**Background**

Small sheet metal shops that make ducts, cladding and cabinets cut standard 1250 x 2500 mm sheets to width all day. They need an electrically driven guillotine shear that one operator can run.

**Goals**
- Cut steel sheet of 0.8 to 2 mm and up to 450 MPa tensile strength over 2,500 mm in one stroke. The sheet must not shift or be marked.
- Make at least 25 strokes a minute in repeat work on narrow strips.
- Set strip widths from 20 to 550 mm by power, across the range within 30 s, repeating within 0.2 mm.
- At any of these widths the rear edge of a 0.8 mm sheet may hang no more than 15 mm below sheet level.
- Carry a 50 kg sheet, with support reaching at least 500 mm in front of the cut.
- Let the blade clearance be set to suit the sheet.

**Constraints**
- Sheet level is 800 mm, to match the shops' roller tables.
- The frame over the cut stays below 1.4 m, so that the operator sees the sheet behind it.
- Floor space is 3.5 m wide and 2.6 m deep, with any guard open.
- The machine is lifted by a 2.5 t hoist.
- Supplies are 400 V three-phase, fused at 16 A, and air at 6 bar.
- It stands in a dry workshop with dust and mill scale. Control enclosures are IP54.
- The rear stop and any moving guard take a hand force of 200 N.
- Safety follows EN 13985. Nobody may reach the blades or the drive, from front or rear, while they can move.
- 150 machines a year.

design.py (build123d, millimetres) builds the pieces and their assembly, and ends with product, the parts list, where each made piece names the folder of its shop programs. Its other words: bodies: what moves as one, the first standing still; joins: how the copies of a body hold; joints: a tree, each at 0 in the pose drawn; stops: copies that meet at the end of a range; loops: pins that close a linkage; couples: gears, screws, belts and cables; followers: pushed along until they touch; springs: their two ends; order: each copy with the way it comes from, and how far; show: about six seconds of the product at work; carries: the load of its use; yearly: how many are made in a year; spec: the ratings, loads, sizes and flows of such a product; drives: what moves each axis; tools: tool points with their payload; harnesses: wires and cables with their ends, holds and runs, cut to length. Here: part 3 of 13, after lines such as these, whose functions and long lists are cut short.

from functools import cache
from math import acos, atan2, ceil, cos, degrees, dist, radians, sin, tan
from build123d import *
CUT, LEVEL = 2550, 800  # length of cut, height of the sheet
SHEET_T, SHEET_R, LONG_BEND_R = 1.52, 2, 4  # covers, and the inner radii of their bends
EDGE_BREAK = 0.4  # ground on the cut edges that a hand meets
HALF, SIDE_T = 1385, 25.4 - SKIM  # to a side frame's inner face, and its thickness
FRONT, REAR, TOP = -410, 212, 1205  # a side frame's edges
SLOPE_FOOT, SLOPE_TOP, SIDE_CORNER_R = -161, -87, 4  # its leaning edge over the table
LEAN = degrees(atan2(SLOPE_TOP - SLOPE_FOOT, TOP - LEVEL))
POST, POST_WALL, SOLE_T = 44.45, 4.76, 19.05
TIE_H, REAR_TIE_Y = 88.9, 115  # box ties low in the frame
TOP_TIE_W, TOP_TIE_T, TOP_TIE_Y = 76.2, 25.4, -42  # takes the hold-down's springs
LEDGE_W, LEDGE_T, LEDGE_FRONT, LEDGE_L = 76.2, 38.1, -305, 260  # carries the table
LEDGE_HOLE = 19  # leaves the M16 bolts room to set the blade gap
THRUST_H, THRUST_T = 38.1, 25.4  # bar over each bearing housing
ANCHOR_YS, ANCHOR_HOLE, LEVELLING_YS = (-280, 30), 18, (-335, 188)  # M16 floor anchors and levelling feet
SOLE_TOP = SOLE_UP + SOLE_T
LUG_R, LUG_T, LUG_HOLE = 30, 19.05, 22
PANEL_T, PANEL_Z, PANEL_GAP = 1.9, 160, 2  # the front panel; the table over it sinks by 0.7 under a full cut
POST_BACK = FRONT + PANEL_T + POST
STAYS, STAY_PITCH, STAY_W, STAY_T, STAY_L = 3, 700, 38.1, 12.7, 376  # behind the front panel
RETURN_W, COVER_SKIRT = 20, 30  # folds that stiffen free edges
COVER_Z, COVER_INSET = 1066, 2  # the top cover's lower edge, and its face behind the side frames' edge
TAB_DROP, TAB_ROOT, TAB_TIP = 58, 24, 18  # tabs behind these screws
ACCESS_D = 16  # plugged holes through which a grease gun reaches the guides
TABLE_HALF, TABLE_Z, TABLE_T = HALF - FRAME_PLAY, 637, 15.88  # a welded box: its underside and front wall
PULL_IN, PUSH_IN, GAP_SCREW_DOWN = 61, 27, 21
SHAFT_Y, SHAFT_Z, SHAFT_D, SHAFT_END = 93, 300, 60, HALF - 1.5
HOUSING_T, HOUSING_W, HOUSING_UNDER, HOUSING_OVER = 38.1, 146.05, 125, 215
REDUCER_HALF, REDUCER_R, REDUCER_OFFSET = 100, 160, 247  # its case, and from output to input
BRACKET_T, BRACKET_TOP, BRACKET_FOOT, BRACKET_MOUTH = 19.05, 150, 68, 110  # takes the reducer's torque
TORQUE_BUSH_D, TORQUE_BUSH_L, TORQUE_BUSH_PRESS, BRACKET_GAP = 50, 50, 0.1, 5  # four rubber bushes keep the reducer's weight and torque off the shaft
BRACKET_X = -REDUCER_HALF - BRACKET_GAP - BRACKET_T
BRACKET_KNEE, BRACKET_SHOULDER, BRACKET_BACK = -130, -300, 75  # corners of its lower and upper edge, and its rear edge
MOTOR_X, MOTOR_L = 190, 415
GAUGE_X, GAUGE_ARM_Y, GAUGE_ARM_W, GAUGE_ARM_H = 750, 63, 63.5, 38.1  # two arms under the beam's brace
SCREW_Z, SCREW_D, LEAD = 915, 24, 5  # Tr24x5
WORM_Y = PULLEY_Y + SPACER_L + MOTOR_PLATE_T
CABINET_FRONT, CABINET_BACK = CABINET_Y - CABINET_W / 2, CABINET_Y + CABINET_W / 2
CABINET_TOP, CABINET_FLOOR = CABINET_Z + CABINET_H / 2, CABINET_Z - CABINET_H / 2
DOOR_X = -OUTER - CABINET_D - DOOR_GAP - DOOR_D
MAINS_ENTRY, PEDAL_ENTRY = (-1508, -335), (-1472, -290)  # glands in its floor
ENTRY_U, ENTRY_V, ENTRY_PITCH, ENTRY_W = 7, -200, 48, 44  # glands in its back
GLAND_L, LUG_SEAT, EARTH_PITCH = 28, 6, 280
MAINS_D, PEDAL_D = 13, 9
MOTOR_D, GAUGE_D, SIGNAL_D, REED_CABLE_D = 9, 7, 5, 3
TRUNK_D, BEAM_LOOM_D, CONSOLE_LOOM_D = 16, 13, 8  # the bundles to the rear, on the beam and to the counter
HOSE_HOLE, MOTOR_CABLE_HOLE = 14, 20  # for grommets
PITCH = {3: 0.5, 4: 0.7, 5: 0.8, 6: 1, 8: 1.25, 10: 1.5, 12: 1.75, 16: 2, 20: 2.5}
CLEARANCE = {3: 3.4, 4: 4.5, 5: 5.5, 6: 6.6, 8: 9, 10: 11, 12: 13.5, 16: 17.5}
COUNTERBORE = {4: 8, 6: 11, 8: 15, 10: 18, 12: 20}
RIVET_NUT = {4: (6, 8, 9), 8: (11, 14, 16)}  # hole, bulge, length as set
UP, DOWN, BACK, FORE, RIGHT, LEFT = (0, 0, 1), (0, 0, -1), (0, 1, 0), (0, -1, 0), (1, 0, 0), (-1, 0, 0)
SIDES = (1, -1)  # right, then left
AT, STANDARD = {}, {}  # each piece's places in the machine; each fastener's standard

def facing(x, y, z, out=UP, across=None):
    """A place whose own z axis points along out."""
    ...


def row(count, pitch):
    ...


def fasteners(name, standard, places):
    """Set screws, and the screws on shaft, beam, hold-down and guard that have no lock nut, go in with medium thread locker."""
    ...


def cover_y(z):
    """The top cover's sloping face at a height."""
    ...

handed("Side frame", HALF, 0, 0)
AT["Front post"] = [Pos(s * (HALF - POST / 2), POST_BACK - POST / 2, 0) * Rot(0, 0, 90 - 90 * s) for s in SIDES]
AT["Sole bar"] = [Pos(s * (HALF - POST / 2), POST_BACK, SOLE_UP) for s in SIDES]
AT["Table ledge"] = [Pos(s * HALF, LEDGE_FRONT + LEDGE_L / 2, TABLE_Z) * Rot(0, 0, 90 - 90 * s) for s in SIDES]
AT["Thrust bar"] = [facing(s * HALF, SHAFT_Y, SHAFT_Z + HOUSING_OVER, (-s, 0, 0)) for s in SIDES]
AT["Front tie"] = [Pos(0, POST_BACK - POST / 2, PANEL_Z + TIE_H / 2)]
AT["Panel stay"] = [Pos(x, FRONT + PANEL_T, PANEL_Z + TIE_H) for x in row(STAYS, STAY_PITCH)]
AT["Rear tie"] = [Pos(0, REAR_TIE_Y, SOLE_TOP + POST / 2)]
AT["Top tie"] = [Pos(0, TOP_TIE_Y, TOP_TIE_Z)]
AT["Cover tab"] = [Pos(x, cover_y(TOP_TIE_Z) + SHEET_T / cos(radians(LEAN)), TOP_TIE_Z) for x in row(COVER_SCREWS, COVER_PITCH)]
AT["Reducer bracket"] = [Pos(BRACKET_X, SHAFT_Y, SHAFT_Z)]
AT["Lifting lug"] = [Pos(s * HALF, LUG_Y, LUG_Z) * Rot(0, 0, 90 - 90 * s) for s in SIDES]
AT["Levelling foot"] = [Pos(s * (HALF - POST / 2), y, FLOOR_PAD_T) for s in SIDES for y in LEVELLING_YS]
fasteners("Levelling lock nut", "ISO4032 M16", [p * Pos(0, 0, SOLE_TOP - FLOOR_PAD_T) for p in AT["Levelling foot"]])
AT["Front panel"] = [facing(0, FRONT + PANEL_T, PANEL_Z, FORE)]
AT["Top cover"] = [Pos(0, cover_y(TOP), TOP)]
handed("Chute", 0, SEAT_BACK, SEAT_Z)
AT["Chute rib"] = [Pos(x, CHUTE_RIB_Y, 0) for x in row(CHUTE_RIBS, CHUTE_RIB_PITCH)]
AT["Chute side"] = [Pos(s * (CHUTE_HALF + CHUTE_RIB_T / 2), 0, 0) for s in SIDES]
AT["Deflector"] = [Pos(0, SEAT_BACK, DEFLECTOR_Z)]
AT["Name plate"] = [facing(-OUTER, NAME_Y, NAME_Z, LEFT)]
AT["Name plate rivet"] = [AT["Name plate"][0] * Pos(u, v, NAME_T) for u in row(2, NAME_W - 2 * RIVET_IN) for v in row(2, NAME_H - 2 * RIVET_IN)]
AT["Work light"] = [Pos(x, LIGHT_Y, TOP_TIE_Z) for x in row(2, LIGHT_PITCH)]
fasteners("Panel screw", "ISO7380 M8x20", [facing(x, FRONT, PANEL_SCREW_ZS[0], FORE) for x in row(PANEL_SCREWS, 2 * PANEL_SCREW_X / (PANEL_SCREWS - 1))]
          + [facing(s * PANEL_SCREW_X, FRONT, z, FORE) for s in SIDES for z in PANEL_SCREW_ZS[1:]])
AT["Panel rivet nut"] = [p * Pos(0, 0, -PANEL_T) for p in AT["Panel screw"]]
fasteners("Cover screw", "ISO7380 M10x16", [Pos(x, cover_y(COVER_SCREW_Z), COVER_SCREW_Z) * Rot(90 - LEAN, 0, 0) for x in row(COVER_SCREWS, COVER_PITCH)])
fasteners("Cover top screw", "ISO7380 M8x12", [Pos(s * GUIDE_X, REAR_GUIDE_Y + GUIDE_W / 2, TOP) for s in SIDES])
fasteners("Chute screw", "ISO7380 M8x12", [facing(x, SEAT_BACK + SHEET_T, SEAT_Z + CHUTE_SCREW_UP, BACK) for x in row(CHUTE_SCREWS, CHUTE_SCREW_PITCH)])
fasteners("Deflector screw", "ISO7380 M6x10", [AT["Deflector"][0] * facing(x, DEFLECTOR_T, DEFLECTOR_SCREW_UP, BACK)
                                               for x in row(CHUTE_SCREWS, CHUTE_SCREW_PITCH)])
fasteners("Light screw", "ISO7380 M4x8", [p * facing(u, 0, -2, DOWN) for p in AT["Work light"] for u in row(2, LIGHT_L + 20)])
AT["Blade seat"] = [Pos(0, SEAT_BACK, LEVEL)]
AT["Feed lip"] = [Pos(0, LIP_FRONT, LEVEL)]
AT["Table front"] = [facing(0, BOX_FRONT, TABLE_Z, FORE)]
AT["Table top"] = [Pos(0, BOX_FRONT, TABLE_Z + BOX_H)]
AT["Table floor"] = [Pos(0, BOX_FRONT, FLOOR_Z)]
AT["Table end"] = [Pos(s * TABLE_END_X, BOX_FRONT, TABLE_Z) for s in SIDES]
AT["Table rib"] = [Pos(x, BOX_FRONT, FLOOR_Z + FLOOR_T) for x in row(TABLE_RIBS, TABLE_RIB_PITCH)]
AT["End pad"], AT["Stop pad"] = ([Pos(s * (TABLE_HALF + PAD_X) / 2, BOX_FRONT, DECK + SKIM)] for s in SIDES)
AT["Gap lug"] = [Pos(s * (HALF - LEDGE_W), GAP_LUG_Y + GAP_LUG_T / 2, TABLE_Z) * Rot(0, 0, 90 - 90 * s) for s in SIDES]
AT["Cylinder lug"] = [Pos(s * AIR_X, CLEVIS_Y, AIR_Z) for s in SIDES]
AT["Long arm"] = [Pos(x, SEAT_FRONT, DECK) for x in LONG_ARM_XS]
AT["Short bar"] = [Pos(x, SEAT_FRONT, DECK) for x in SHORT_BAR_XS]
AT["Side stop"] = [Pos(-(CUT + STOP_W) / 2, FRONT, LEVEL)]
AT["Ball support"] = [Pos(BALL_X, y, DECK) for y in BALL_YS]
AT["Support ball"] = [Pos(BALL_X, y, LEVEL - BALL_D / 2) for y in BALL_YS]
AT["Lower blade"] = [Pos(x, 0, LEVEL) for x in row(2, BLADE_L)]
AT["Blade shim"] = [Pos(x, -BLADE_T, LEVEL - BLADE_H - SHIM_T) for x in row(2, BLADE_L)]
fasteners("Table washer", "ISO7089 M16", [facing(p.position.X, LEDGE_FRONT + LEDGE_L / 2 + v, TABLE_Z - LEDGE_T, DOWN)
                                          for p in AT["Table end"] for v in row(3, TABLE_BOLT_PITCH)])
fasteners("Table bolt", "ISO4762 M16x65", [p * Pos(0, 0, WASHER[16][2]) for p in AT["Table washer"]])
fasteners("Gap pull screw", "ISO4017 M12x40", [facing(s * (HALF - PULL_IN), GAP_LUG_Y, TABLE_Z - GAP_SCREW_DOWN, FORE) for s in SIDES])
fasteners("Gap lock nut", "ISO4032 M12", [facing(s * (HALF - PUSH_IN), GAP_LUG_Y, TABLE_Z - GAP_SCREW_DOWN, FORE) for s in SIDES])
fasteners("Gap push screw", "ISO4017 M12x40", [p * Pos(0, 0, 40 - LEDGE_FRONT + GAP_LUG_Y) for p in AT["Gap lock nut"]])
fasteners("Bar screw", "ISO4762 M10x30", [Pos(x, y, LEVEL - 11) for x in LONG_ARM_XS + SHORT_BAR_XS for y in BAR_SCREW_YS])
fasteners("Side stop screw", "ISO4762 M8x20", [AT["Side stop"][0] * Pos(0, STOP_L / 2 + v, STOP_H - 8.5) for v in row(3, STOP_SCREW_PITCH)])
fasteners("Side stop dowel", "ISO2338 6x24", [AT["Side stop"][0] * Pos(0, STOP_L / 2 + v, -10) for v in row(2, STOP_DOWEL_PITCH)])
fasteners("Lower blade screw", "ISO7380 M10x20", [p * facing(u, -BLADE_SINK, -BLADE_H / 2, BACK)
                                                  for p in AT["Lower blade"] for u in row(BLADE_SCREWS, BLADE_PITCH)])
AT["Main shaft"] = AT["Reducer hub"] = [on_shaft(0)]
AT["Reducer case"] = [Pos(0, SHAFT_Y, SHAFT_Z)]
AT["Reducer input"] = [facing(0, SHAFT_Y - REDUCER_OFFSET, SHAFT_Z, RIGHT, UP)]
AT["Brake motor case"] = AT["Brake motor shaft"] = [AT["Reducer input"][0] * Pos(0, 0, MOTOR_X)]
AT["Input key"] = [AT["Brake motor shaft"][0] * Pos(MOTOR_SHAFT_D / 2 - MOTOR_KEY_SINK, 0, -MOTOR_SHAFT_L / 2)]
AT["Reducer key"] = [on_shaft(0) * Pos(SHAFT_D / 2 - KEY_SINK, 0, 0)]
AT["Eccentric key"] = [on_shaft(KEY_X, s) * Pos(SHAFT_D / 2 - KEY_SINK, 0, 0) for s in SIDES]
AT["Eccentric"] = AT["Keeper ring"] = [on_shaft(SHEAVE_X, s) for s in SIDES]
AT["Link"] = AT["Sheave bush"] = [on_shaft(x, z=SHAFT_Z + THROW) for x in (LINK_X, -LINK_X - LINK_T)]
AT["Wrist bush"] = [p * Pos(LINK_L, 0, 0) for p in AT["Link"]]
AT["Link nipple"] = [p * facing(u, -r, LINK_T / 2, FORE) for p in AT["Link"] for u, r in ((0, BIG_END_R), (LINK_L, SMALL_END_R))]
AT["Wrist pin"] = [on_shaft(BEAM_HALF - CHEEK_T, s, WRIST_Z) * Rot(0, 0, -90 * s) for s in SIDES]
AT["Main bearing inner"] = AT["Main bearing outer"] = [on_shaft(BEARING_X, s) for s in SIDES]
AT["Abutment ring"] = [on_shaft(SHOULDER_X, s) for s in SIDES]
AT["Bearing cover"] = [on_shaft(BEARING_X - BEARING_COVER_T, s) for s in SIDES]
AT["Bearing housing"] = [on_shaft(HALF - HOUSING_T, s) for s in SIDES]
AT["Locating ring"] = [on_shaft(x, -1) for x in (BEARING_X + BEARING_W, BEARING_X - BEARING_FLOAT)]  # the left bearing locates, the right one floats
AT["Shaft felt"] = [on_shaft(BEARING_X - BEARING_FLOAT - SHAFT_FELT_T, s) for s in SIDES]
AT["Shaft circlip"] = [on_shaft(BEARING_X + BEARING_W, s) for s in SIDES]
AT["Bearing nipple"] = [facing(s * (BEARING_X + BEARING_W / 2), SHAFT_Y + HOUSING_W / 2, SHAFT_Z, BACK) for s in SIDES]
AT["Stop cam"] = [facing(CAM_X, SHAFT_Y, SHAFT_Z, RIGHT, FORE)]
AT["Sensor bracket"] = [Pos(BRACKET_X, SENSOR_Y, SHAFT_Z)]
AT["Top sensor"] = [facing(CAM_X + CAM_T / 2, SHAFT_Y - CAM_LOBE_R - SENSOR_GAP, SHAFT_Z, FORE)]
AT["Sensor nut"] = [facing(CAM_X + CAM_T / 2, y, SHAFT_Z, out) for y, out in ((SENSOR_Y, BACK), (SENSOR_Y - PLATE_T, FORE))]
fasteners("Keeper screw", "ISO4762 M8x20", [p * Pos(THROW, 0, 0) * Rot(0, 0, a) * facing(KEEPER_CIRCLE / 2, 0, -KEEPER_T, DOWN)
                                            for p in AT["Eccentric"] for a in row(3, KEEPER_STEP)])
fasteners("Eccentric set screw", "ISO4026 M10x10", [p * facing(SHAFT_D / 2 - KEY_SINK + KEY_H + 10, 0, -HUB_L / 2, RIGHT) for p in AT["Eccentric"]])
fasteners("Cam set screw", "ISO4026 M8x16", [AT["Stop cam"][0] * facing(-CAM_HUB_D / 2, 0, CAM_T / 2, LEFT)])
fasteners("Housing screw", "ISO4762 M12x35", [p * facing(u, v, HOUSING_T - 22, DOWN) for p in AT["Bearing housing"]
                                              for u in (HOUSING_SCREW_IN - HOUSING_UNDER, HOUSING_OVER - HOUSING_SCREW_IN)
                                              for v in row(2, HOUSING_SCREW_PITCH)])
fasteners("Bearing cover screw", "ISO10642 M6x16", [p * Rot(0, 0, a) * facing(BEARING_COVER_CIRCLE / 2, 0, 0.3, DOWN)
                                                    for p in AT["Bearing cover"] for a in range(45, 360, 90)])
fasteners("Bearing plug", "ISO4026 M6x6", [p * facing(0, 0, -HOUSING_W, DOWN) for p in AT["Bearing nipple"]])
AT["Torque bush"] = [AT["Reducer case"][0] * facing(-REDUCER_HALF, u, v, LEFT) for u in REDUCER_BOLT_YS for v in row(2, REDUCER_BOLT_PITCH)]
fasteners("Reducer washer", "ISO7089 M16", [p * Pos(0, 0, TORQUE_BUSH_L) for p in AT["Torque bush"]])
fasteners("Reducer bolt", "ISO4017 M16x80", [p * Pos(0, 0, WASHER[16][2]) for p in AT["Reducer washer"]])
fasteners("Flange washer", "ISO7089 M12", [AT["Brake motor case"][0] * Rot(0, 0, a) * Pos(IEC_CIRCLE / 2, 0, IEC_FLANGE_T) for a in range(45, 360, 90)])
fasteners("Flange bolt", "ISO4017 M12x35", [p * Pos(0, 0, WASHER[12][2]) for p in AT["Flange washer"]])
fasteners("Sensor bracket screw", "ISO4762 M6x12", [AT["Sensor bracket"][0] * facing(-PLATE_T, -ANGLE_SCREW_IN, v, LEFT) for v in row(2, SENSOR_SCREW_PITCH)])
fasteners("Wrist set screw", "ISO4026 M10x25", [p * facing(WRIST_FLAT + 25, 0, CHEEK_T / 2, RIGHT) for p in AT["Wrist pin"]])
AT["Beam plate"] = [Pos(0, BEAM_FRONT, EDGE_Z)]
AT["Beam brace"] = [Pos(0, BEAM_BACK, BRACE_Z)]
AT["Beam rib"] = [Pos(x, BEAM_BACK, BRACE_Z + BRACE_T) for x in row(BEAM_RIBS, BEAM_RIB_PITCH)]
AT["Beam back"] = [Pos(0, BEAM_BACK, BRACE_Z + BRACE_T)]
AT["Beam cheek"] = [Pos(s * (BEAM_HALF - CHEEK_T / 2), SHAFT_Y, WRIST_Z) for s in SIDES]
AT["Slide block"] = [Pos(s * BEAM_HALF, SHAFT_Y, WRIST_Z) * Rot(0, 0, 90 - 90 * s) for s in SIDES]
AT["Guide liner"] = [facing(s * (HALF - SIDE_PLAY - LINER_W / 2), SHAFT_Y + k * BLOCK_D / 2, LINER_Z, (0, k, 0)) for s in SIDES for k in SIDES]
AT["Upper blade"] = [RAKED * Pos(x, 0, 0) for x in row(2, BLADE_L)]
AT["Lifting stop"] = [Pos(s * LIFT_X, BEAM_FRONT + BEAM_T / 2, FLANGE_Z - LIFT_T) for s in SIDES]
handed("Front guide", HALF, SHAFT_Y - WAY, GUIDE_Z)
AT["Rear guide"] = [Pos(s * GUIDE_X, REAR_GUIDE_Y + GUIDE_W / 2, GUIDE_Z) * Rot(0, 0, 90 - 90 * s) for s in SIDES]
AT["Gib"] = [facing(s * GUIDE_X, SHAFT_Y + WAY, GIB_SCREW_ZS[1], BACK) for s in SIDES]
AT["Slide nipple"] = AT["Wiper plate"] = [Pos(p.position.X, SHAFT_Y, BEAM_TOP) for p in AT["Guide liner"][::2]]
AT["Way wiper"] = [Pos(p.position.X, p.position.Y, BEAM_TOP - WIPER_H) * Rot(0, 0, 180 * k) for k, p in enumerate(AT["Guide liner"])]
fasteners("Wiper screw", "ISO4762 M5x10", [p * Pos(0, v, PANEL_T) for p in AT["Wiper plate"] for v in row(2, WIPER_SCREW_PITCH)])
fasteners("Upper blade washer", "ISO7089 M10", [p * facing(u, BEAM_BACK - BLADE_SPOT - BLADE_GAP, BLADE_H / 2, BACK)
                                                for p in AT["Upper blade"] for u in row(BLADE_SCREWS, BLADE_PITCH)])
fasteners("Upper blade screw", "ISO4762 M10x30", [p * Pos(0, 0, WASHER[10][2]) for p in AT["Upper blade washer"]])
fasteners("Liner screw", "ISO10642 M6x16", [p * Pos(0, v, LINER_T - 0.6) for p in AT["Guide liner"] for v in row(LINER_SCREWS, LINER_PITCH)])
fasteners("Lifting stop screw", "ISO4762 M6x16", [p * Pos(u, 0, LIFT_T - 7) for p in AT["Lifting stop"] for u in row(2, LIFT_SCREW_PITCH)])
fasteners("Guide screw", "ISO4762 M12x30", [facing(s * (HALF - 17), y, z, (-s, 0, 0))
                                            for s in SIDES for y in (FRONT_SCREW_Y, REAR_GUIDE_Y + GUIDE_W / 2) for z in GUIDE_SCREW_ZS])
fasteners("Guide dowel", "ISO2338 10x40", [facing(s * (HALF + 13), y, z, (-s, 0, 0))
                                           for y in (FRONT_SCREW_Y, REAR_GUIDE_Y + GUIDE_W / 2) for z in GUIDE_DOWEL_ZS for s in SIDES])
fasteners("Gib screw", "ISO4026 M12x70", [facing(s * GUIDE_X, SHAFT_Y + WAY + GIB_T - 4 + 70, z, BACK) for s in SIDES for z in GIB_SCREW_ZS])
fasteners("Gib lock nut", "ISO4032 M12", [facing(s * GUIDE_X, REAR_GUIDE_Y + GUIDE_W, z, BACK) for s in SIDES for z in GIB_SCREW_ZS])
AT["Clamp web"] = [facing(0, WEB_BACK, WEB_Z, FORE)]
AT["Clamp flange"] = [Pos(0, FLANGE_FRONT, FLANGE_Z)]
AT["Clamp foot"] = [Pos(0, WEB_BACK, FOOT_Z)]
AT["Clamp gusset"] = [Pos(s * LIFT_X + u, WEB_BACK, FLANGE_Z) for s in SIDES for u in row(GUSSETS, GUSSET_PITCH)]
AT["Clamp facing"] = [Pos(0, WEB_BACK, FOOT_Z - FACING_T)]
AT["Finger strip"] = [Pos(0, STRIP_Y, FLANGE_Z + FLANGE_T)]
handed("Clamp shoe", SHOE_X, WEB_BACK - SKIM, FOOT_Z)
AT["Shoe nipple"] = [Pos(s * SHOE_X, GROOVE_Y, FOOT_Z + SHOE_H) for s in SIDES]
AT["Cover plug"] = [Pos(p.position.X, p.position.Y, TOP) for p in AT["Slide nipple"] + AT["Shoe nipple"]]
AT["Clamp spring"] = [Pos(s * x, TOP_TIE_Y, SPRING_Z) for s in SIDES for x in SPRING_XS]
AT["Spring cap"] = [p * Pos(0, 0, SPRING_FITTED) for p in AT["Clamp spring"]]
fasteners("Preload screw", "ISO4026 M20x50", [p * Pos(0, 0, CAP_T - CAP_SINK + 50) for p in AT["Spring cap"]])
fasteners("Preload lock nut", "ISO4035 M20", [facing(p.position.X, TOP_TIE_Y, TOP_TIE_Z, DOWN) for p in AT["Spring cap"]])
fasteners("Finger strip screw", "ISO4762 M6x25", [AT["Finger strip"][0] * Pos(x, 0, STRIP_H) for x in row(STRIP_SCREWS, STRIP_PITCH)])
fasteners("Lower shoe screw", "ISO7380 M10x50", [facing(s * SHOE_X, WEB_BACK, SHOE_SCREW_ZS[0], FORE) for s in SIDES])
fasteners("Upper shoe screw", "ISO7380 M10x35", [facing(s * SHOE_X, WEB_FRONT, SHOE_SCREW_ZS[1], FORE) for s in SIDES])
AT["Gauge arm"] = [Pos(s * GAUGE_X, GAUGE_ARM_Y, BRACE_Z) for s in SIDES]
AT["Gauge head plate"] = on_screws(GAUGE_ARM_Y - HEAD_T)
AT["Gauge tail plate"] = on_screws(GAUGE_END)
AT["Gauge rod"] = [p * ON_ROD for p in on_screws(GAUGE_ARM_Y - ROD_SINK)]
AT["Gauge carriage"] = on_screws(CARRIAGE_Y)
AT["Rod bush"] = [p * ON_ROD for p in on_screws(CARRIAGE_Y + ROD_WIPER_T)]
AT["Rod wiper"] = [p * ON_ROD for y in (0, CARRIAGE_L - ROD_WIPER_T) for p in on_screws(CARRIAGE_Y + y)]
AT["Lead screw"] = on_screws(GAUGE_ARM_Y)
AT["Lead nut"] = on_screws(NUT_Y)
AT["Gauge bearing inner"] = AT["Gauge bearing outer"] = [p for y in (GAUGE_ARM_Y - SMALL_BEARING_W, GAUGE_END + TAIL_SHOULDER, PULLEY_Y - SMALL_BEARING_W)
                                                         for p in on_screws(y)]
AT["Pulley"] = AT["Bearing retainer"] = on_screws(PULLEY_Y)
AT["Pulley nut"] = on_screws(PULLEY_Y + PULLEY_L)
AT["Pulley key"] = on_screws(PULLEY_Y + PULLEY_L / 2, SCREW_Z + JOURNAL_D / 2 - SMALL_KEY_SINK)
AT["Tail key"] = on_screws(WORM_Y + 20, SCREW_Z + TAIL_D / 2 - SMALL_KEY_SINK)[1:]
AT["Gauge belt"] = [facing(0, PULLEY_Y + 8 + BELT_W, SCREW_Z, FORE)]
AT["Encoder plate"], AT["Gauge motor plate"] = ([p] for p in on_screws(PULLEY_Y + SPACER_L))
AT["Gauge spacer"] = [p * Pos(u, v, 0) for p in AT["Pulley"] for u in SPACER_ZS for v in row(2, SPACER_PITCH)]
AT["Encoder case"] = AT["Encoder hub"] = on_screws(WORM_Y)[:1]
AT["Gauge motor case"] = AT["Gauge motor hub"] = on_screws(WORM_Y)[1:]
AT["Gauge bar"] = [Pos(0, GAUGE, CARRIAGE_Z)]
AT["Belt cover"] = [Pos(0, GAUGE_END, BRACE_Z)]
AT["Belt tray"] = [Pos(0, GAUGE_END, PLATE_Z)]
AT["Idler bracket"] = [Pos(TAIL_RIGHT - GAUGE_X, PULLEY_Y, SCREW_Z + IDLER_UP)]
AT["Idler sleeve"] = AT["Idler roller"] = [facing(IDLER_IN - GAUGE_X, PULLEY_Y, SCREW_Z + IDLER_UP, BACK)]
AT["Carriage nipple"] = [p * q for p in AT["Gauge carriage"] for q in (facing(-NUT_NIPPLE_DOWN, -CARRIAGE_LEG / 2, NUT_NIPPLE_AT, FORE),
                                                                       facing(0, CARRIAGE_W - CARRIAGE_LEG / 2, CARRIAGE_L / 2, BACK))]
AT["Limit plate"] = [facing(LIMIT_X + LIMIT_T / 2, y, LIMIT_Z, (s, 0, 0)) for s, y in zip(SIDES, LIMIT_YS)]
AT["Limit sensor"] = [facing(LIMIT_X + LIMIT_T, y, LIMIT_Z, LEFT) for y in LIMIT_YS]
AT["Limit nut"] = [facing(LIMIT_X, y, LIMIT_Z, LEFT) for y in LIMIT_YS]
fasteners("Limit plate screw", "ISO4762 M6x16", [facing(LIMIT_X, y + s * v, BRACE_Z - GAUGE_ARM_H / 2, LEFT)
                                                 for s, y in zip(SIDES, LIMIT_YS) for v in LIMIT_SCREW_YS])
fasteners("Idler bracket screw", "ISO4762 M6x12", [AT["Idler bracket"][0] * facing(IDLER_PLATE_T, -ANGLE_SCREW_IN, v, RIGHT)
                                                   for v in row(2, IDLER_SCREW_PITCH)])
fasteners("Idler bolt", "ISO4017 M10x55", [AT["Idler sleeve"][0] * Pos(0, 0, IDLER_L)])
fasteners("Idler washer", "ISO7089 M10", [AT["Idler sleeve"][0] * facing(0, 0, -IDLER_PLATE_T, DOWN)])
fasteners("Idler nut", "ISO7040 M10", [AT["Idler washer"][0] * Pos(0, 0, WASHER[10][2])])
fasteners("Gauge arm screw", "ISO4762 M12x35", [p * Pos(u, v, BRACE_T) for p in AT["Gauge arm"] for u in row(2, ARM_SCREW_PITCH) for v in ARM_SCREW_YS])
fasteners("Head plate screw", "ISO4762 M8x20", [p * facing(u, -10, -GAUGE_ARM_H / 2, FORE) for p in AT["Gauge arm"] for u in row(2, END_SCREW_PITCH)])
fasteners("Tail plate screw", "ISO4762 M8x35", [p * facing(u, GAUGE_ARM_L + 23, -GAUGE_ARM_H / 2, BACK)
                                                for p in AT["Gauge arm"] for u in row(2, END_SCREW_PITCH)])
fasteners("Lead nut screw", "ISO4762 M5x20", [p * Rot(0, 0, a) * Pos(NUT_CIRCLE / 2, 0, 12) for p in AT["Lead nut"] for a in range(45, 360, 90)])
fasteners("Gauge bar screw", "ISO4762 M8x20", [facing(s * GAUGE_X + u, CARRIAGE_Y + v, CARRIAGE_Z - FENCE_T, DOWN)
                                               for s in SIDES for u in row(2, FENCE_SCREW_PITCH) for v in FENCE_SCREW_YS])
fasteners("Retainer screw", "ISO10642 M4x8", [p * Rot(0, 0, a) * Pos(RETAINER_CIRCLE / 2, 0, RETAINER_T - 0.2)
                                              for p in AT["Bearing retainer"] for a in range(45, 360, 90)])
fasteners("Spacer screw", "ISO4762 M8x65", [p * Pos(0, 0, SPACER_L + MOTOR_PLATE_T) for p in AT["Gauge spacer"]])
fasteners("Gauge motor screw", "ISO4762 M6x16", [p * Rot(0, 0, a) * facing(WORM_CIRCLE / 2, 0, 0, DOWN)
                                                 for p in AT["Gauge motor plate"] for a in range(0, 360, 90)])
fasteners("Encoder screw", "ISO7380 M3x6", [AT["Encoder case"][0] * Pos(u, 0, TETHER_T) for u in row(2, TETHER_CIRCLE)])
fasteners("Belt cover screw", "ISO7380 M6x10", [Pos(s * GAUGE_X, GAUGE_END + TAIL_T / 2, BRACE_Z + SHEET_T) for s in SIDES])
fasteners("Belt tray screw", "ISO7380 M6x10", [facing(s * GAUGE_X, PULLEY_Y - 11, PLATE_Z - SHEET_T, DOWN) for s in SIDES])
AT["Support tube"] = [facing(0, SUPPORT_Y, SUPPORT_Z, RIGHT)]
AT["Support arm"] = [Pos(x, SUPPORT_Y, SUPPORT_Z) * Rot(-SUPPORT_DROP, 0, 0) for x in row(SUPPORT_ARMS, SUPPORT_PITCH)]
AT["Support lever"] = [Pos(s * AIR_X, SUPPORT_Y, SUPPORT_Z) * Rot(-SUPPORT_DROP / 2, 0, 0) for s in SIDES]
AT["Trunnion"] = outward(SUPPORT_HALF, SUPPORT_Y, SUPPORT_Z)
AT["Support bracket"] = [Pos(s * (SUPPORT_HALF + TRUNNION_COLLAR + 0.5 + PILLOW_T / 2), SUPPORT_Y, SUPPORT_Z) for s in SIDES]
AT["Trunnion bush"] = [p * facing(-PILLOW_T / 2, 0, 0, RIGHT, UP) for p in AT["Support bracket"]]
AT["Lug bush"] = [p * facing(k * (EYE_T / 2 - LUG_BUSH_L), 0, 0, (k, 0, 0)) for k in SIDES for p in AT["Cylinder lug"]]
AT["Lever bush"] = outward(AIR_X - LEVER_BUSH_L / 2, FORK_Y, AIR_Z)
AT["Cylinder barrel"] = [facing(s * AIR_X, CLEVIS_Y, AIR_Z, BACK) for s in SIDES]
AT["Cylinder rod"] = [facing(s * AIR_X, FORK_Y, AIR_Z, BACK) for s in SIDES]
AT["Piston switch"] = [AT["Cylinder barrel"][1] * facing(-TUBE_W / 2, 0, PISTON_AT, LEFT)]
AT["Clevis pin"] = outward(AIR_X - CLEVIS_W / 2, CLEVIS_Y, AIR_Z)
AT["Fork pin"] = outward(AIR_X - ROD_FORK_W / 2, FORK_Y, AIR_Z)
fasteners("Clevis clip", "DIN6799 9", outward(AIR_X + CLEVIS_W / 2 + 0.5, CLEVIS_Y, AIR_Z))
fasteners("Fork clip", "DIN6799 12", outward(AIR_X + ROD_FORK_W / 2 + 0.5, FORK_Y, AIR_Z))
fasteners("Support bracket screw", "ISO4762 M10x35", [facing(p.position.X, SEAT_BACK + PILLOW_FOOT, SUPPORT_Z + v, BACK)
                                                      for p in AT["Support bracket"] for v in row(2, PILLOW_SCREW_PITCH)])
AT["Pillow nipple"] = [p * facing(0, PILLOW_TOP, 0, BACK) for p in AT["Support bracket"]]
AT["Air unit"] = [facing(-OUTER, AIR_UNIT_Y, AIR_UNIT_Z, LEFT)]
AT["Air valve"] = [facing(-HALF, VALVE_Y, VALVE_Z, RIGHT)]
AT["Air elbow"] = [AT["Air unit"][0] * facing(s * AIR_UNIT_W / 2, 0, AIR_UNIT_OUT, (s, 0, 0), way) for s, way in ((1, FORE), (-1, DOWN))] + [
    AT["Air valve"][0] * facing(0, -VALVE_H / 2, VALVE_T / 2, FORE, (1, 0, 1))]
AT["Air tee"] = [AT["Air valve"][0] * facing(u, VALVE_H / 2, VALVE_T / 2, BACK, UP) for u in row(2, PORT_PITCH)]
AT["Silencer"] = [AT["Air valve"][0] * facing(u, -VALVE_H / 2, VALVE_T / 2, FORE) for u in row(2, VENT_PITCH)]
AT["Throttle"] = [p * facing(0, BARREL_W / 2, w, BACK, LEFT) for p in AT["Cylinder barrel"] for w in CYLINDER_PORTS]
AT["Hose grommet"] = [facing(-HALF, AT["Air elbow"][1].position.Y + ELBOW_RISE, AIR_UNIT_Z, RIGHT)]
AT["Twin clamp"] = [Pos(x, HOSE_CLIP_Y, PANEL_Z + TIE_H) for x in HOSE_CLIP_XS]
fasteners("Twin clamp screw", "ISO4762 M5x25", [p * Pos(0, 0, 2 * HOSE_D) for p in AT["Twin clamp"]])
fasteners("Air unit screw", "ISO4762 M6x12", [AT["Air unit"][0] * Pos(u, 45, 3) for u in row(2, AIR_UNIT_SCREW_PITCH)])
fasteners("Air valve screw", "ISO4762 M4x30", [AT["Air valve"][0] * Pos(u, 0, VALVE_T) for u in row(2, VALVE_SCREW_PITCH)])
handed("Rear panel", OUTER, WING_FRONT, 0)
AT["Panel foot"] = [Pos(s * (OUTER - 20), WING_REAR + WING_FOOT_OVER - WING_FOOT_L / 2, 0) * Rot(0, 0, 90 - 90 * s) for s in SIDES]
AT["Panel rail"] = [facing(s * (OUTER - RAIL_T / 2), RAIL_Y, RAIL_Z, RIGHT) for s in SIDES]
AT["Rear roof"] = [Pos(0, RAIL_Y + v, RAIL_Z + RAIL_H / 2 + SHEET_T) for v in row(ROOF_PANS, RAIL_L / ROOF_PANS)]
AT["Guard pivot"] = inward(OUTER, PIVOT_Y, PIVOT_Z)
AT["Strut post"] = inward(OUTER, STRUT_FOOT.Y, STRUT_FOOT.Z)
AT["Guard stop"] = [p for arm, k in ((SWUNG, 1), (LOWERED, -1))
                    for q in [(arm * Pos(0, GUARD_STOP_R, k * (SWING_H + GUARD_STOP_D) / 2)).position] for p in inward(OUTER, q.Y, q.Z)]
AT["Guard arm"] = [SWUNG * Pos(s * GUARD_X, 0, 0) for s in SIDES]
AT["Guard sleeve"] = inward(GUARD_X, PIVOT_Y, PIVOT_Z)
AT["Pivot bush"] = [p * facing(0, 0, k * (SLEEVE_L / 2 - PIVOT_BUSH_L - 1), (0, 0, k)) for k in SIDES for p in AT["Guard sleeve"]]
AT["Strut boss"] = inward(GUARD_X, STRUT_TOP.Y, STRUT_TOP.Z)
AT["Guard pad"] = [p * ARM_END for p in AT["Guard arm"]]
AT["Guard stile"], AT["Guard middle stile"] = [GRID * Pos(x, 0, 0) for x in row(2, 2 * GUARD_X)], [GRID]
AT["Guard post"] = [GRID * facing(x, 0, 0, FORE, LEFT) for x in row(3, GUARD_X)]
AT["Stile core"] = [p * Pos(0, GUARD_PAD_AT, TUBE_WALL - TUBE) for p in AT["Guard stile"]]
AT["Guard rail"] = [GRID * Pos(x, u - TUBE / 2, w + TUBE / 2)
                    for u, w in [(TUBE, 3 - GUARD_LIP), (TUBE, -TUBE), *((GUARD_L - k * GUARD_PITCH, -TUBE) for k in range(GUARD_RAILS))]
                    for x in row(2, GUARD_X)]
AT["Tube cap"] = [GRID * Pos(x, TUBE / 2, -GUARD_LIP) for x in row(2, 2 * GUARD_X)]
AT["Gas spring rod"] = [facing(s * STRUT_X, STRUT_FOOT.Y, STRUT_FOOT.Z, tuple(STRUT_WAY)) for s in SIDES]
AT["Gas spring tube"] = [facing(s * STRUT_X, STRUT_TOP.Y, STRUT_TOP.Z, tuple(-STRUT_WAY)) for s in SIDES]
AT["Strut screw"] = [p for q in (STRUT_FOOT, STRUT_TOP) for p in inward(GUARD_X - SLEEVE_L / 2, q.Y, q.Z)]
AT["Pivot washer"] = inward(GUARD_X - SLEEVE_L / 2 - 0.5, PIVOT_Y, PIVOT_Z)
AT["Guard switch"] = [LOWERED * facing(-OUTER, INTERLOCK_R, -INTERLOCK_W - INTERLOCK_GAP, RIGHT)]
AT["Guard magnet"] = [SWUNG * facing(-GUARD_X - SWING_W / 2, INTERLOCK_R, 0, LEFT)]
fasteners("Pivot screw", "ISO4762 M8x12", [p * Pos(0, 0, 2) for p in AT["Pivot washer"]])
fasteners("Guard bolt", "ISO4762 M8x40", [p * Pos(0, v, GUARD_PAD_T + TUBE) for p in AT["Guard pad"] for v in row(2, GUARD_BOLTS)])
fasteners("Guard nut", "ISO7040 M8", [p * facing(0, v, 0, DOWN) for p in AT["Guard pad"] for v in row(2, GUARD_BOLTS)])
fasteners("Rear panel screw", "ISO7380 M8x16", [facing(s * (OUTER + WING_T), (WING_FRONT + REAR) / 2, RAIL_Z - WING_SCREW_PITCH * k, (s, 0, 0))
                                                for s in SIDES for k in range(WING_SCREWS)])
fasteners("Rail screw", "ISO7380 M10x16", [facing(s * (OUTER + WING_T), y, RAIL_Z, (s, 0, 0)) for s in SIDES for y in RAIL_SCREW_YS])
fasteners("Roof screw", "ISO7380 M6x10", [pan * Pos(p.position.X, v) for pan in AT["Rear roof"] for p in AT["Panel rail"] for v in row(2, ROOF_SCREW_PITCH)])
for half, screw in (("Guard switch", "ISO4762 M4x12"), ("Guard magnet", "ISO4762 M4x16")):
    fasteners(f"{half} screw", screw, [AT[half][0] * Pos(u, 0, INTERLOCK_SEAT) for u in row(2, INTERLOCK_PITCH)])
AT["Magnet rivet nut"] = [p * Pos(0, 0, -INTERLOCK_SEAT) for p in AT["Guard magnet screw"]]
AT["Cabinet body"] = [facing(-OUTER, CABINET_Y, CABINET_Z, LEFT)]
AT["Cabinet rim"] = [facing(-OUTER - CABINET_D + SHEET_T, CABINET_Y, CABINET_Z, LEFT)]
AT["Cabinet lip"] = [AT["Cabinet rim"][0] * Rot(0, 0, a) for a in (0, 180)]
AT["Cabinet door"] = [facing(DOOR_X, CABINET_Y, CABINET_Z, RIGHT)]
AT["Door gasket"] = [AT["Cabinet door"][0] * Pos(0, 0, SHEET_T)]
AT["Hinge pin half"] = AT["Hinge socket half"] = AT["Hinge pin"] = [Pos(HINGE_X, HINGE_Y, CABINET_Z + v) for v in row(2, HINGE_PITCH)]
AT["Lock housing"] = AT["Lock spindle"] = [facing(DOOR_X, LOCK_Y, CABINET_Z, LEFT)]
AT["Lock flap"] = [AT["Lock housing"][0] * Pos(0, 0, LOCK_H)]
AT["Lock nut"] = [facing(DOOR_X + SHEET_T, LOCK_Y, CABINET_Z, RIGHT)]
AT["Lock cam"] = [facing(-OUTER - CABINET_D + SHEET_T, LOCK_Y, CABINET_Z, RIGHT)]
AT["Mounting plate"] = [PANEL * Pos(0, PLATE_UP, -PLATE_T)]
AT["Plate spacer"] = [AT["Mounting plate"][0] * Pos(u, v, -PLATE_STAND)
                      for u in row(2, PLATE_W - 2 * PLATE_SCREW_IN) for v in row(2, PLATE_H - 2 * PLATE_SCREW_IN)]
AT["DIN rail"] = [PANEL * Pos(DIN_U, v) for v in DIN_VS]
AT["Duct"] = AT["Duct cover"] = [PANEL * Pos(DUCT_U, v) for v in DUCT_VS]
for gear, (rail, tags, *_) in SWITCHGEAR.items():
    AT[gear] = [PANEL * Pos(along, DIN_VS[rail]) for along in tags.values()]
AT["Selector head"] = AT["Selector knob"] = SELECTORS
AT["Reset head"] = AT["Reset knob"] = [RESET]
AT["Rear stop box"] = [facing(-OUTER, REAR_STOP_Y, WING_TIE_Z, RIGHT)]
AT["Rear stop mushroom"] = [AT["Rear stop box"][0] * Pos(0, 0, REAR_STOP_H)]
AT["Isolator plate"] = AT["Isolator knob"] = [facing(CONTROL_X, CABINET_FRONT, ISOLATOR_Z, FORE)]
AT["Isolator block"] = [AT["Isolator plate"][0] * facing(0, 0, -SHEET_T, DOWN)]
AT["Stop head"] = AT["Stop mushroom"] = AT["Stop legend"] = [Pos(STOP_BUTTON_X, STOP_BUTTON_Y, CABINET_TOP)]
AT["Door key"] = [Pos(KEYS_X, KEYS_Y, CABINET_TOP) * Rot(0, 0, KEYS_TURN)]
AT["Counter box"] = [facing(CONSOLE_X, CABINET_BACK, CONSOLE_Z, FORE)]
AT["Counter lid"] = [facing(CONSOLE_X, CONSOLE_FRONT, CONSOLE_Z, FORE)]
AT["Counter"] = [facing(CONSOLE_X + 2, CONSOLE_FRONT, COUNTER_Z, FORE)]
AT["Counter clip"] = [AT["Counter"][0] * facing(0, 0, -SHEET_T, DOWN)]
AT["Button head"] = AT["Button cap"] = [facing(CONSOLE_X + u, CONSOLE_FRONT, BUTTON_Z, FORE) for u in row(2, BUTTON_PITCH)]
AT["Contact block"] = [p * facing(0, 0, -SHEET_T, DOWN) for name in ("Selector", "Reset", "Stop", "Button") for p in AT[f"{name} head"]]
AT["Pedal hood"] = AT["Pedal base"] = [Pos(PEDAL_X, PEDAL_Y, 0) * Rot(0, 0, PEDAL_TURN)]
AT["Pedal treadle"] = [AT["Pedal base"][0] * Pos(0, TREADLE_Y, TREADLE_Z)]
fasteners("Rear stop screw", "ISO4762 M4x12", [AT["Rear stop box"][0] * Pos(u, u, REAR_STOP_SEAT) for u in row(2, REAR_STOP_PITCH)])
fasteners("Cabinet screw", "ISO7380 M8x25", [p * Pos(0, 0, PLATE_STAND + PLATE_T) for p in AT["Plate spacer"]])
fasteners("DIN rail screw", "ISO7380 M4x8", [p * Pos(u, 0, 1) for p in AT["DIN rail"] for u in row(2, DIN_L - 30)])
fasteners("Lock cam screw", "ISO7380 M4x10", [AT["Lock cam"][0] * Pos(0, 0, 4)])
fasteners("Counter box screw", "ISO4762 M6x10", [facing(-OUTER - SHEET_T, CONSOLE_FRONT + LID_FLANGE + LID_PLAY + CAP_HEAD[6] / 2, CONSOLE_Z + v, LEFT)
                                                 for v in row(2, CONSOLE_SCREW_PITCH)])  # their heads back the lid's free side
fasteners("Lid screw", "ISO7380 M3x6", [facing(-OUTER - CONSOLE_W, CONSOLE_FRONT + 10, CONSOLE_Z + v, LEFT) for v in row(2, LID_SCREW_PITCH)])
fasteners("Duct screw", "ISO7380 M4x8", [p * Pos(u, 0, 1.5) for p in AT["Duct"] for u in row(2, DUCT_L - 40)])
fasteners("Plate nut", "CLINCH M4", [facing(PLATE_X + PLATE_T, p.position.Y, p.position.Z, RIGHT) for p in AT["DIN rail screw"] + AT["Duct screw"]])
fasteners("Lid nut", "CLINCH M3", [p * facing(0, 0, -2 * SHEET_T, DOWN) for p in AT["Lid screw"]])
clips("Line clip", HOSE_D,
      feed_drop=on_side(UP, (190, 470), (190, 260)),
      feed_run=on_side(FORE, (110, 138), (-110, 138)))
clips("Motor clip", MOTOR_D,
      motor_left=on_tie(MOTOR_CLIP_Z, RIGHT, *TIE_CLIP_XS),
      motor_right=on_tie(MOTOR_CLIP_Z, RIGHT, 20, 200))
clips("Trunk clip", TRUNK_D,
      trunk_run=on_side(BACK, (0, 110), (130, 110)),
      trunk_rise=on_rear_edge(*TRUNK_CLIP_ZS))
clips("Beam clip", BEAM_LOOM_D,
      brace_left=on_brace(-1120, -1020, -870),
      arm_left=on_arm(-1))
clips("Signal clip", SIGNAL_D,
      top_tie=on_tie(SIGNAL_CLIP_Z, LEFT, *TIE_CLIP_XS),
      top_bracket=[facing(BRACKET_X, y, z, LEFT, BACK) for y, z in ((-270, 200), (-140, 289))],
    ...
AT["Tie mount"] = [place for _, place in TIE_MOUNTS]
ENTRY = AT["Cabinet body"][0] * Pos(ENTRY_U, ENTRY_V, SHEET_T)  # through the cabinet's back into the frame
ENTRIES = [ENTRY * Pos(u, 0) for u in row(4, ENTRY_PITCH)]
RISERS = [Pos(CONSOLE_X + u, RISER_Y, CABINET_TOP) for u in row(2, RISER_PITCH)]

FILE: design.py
# Glands: thread, bore, places
GLANDS = {"Cable gland": (20, MAINS_D, [facing(*MAINS_ENTRY, CABINET_FLOOR, DOWN)]), "Pedal gland": (20, PEDAL_D, [facing(*PEDAL_ENTRY, CABINET_FLOOR, DOWN)]),
          "Trunk gland": (25, TRUNK_D, ENTRIES[:1]), "Motor gland": (20, MOTOR_D, ENTRIES[1:2]),
          "Sensor gland": (16, SIGNAL_D, ENTRIES[2:] + RISERS[:1]), "Console gland": (16, CONSOLE_LOOM_D, RISERS[1:])}
AT |= {name: places for name, (*_, places) in GLANDS.items()}
AT["Sensor gland nut"], AT["Gland nut"], AT["Trunk gland nut"] = (
    [p * facing(0, 0, -SHEET_T, DOWN) for size, _, places in GLANDS.values() for p in places if size == d] for d in (16, 20, 25))
AT["Motor grommet"] = [facing(BRACKET_X + BRACKET_T, POST_BACK + 30, 227, RIGHT)]

AT["Earth stud"] = [ENTRY * Pos(u, 0) for u in row(2, EARTH_PITCH)]
AT["Door stud"] = [facing(DOOR_X + SHEET_T, CABINET_BACK - 55, CABINET_FLOOR + 60, RIGHT)]
# Terminal boxes: the middle of the rim with its own x toward the gland, length, width, depth, cable
MOTOR_BOXES = {"Brake motor": (facing(MOTOR_X + 145, SHAFT_Y - REDUCER_OFFSET, SHAFT_Z + 165, UP, FORE), 120, 120, 50, MOTOR_D),
               "Gauge motor": (facing(-GAUGE_X - 135, WORM_Y + 29, SCREW_Z + 72, UP, FORE), 90, 80, 38, GAUGE_D)}
for motor, (rim, length, width, *_) in MOTOR_BOXES.items():
    AT[f"{motor} lid"] = [rim]
    fasteners(f"{motor} lid screw", "ISO4762 M4x12", [rim * Pos(u, v, 3) for u in row(2, length - 12) for v in row(2, width - 12)])

# ---------------------------------------------------------------- Features
CUT_AWAY = Mode.SUBTRACT
STANDING = (Align.CENTER, Align.CENTER, Align.MIN)


def span(size):
    return size if isinstance(size, tuple) else (-size / 2, size / 2)


def block(x, y, z, mode=Mode.ADD):
    """A box; each size is a pair (from, to), or a length about the middle."""
    ends = [span(size) for size in (x, y, z)]
    with Locations(tuple(min(e) for e in ends)):
        Box(*(abs(b - a) for a, b in ends), align=Align.MIN, mode=mode)


def rod(d, z0, z1, at=Location(), mode=Mode.ADD):
    """A cylinder from z0 to z1 along the z axis of one place or several."""
    with Locations(*[p * Pos(0, 0, z0) for p in (at if isinstance(at, list) else [at])]):
        Cylinder(d / 2, z1 - z0, align=STANDING, mode=mode)


def bore(d, z0, z1, at=Location()):
    rod(d, z0, z1, at, CUT_AWAY)


def hexagon(flats, z0, z1, mode=Mode.ADD):
    with BuildSketch(Plane.XY.offset(z0)) as sketch:
        RegularPolygon(flats / 2, 6, major_radius=False)
    extrude(sketch.sketch, z1 - z0, mode=mode)


def prism(points, depth, plane=Plane.XY, mode=Mode.ADD, corner=0):
    """A polygon on a plane, extruded over a depth along its normal."""
    start, end = span(depth)
    with BuildSketch(plane.offset(start)) as sketch:
        Polygon(*points, align=None)
        if corner:
            fillet(sketch.vertices(), corner)
    extrude(sketch.sketch, end - start, dir=plane.z_dir, mode=mode)


def plate(w, h, z, corner, mode=Mode.ADD):
    """A rectangle with round corners, from z[0] to z[1]."""
    with BuildSketch(Plane.XY.offset(z[0])) as sketch:
        RectangleRounded(w, h, corner)
    extrude(sketch.sketch, z[1] - z[0], mode=mode)


def box_tube(w, h, wall, length, plane):
    start, end = span(length)
    with BuildSketch(plane.offset(start)) as sketch:
        RectangleRounded(w, h, 1.5 * wall)
        RectangleRounded(w - 2 * wall, h - 2 * wall, wall / 2, mode=CUT_AWAY)
    extrude(sketch.sketch, end - start)


def folded(points, t, r, length, plane):
    """Sheet of thickness t to the left of a line of points, its bends of inner radius r."""
    line = [Vector(p) for p in points]
    ways = [(b - a).normalized() for a, b in zip(line, line[1:])]
    normals = [Vector(-w.Y, w.X) for w in ways]
    beside = [p + (a + b) * t / (1 + a.dot(b)) for p, a, b in zip(line, normals[:1] + normals, normals + normals[-1:])]
    start, end = span(length)
    with BuildSketch(plane.offset(start)) as sketch:
        Polygon(*line, *beside[::-1], align=None)
        for k in range(1, len(line) - 1):
            turns_left = ways[k - 1].cross(ways[k]).Z > 0
            for corner, outer in ((line[k], turns_left), (beside[k], not turns_left)):
                fillet(sketch.vertices().sort_by_distance(corner)[0], r + t * outer)
    extrude(sketch.sketch, end - start, dir=plane.z_dir)


def tray(w, h, depth):
    """A sheet on z = 0 with four sides folded up and relieved corners; the sides at x overlap the others."""
    t, bend = SHEET_T, SHEET_T + SHEET_R
    for across, along, plane, lap in ((w, h, Plane.XZ, 0), (h, w, Plane.YZ, 2 * t + 0.4)):
        folded([(-across / 2, depth), (-across / 2, 0), (across / 2, 0), (across / 2, depth)], t, SHEET_R, along - 2 * bend, plane)
        for s in SIDES:
            a, b = s * across / 2, s * (across / 2 - t)
            prism([(a, bend + 1), (b, bend + 1), (b, depth), (a, depth)], along - lap, plane)


def break_ends(part, size):
    """Chamfers the round edges at both ends of a turned piece."""
    rims = part.edges().filter_by(GeomType.CIRCLE).group_by(Axis.Z)
    chamfer(rims[0] + rims[-1], size)


def break_edges(blank, *ways, where=lambda middle: True):
    """Chamfers a cut piece round its outermost faces toward some ways; where picks edges by their middles."""
    with BuildPart() as part:
        add(blank)
        faces = [part.faces().sort_by(Axis((0, 0, 0), way))[-1] for way in ways]
        chamfer([edge for face in faces for edge in face.outer_wire().edges() if where(edge.center())], EDGE_BREAK)
    return part.part


def seen(piece, name, reach=None, copy=0):
    """The places of another piece's copies as one copy of this piece sees them, within a reach."""
    places = [AT[piece][copy].inverse() * p for p in AT[name]]
    return [p for p in places if reach is None or p.position.length < reach]


def thread_of(screw):
    return [int(n) for n in STANDARD[screw].split()[1].lstrip("M").split("x")]


def blind_thread(d, depth, drilled, at):
    """A tapped hole that goes down from a place, and its core hole."""
    bore(d, -depth, 0, at)
    bore(round(d - PITCH[d], 1), -drilled, 0, at)


def tapped(piece, screw, reach=None, past=0, copy=0):
    """Holes for a screw's copies, tapped 1.75 pitches past the tip, or further to go through, and drilled 2 pitches beyond."""
    d, length = thread_of(screw)
    depth = length + max(past, 1.75 * PITCH[d])
    blind_thread(d, depth, depth + 2 * PITCH[d], seen(piece, screw, reach, copy))


def dowelled(piece, dowel, reach=None):
    """Reamed holes for a dowel's copies."""
    d, length = thread_of(dowel)
    bore(d, -2, 2 * length, seen(piece, dowel, reach))


def riveted(piece, nut, d, reach=None, copy=0):
    """Holes for blind rivet nuts, countersunk for their small heads."""
    hole, _, length = RIVET_NUT[d]
    with Locations(seen(piece, nut, reach, copy)):
        CounterSinkHole(hole / 2, hole / 2 + 0.5, length, 90)


def greased(piece, nipple, depth, reach=None):
    """M6 holes for grease nipples; the core drill goes on as the passage."""
    blind_thread(6, 8, depth, seen(piece, nipple, reach))


def cleared(piece, screw, reach=None, sunk=0):
    """Clearance holes for a screw's copies; sunk: how far the counterbore or countersink rises over the head's seat."""
    d, length = thread_of(screw)
    places = seen(piece, screw, reach)
    bore(CLEARANCE[d], -length, 0, places)
    if STANDARD[screw].startswith("ISO10642"):
        with Locations(*[p * Pos(0, 0, -0.62 * d) for p in places]):
            Cone(d / 2, 1.12 * d + sunk, 0.62 * d + sunk, align=STANDING, mode=CUT_AWAY)
    elif sunk:
        bore(COUNTERBORE[d], 0, sunk, places)


def key_form(w, length, x0, x1, z=0, mode=Mode.ADD):
    """A parallel key with round ends, or its seat, along z and from x0 to x1."""
    with BuildSketch(Plane.YZ.offset(x0)) as sketch:
        with Locations((0, z)):
            SlotOverall(length, w, rotation=90)
    extrude(sketch.sketch, x1 - x0, mode=mode)


ALONG_X, ALONG_Y = facing(0, 0, 0, RIGHT), facing(0, 0, 0, BACK)


# ---------------------------------------------------------------- Frame
def side_frame(name, s):
    with BuildPart() as part:
        prism([(FRONT, 0), (REAR, 0), (REAR, TOP), (SLOPE_TOP, TOP), (SLOPE_FOOT, LEVEL), (FRONT, LEVEL)],
              tuple(sorted((0, s * SIDE_T))), Plane.YZ, corner=SIDE_CORNER_R)
        for screw in ("Guide screw", "Housing screw", "Rear panel screw"):
            tapped(name, screw, CUT)
        dowelled(name, "Guide dowel", CUT)
    return part.part


def right_frame_blank():
    return side_frame("Side frame right", 1)


def make_side_frame_right():
    return break_edges(right_frame_blank(), LEFT, RIGHT)


def left_frame_blank():
    name = "Side frame left"
    with BuildPart() as part:
        add(side_frame(name, -1))
        for screw in ("Cabinet screw", "Counter box screw", "Air unit screw", "Air valve screw", "Line clip screw", "Trunk clip screw", "Signal clip screw"):
            tapped(name, screw)
        bore(3, -8, 0, seen(name, "Name plate rivet"))
        blind_thread(6, 13, 16, seen(name, "Earth stud"))
        with BuildSketch(Plane(Pos(HALF, 0, 0) * ENTRY)):
            SlotCenterToCenter(3 * ENTRY_PITCH, ENTRY_W)  # takes the glands' nuts
        extrude(amount=-2 * SIDE_T, mode=CUT_AWAY)
        bore(HOSE_HOLE, -SIDE_T, 0, seen(name, "Hose grommet"))
    return part.part


def make_side_frame_left():
    return break_edges(left_frame_blank(), LEFT, RIGHT)

def make_front_post():
    with BuildPart() as part:
        box_tube(POST, POST, POST_WALL, (0, TABLE_Z - 1), Plane.XY)
        for copy in (0, 1):  # in two walls, so that it fits either side
            riveted("Front post", "Panel rivet nut", 8, TABLE_Z, copy)
    return part.part


def make_sole_bar():
    with BuildPart() as part:
        block(POST, (0, REAR - POST_BACK), (0, SOLE_T))
        bore(ANCHOR_HOLE, 0, SOLE_T, [Pos(0, y - POST_BACK) for y in ANCHOR_YS])
        bore(16, 0, SOLE_T, [Pos(0, y - POST_BACK) for y in LEVELLING_YS])  # M16
    return part.part


def make_table_ledge():
    with BuildPart() as part:
        block((-LEDGE_W, 0), LEDGE_L, (-LEDGE_T, 0))
        bore(LEDGE_HOLE, -LEDGE_T, 0, seen("Table ledge", "Table washer", LEDGE_L))
        ends = [facing(-PULL_IN, s * LEDGE_L / 2, -GAP_SCREW_DOWN, (0, s, 0)) for s in SIDES]  # tapped at both, so that it fits either side
        blind_thread(12, 20, 24, ends)
    return part.part


def make_thrust_bar():
    """Takes the bearing housing's upward thrust off its screws."""
    with BuildPart() as part:
        block(HOUSING_W, (0, THRUST_H), (0, THRUST_T))
    return part.part


def make_front_tie():
    with BuildPart() as part:
        box_tube(POST, TIE_H, POST_WALL, 2 * (HALF - POST), Plane.YZ)
        riveted("Front tie", "Panel rivet nut", 8, HALF - POST)
        for screw in ("Twin clamp screw", "Motor clip screw", "Signal clip screw"):
            tapped("Front tie", screw)
    return part.part


def make_panel_stay():
    """Backs the front panel against a knee."""
    with BuildPart() as part:
        block(STAY_W, (0, STAY_T), (0, STAY_L))
    return part.part


def make_rear_tie():
    with BuildPart() as part:
        box_tube(TIE_H, POST, POST_WALL, 2 * HALF, Plane.YZ)
        bore(6, -POST / 2, 0)  # vent
    return part.part


def make_top_tie():
    with BuildPart() as part:
        block(2 * HALF, TOP_TIE_W, (0, TOP_TIE_T))
        bore(20, -TOP_TIE_T, TOP_TIE_T, seen("Top tie", "Preload screw"))
        tapped("Top tie", "Light screw")
        tapped("Top tie", "Signal clip screw")
    return part.part


def make_cover_tab():
    with BuildPart() as part:
        prism([(0, 0), (-TAB_DROP * tan(radians(LEAN)), -TAB_DROP), (TAB_TIP, -TAB_DROP), (TAB_ROOT, 0)], TABLE_T, Plane.YZ)
        tapped("Cover tab", "Cover screw", 100)
    return part.part


def make_reducer_bracket():
    """Stands on the rear tie and leans on the front one."""
    front, low, foot = POST_BACK - SHAFT_Y, PANEL_Z + 10 - SHAFT_Z, SOLE_TOP + POST - SHAFT_Z
    toe, heel = (REAR_TIE_Y - SHAFT_Y + y for y in span(BRACKET_FOOT))
    with BuildPart() as part:
        prism([(front, low), (BRACKET_SHOULDER, -BRACKET_TOP), (BRACKET_KNEE, -BRACKET_TOP), (toe, foot), (heel, foot), (BRACKET_BACK, -BRACKET_TOP),
               (BRACKET_BACK, BRACKET_TOP), (BRACKET_SHOULDER, BRACKET_TOP), (front, low + TIE_H - 20)], (0, BRACKET_T), Plane.YZ)
        bore(BRACKET_MOUTH, 0, BRACKET_T, ALONG_X)
        block((0, BRACKET_T), (0, BRACKET_MOUTH), BRACKET_MOUTH, CUT_AWAY)  # the shaft comes in from behind
        bore(TORQUE_BUSH_D, 0, TORQUE_BUSH_L, seen("Reducer bracket", "Torque bush"))
        tapped("Reducer bracket", "Sensor bracket screw")
        tapped("Reducer bracket", "Signal clip screw")
        bore(MOTOR_CABLE_HOLE, -BRACKET_T, 0, seen("Reducer bracket", "Motor grommet"))
    return part.part


def make_lifting_lug():
    """Takes a 3.25 t shackle with the top cover off."""
    eye = facing(-LUG_R - 4, 0, 0, BACK)
    with BuildPart() as part:
        block((eye.position.X, 0), LUG_T, 2 * LUG_R)
        rod(2 * LUG_R, -LUG_T / 2, LUG_T / 2, eye)
        bore(LUG_HOLE, -LUG_T, LUG_T, eye)
    return part.part


# ---------------------------------------------------------------- Covers
def front_panel_blank():
    top, between = TABLE_Z - PANEL_GAP - PANEL_Z, 2 * (HALF - POST - 5)
    with BuildPart() as part:
        block(2 * HALF - 2, (0, top), (0, PANEL_T))
        block(between + 4, (top - 6, top), (0, PANEL_T), CUT_AWAY)
        folded([(top, PANEL_T - RETURN_W), (top, PANEL_T), (0, PANEL_T)], PANEL_T, SHEET_R, between, Plane.YZ)
        cleared("Front panel", "Panel screw")
    return part.part


def make_front_panel():
    return break_edges(front_panel_blank(), FORE, LEFT, RIGHT, where=lambda middle: abs(middle.Z - PANEL_T / 2) > EDGE_BREAK)


def make_top_cover():
    front, back, low = cover_y(COVER_Z) - cover_y(TOP), REAR - cover_y(TOP), COVER_Z - TOP
    with BuildPart() as part:
        folded([(back, -COVER_SKIRT), (back, 0), (0, 0), (front, low), (front + RETURN_W, low)], SHEET_T, LONG_BEND_R, 2 * HALF - 2, Plane.YZ)
        cleared("Top cover", "Cover screw")
        cleared("Top cover", "Cover top screw")
        bore(ACCESS_D, -SHEET_T, 0, seen("Top cover", "Cover plug"))
    return part.part
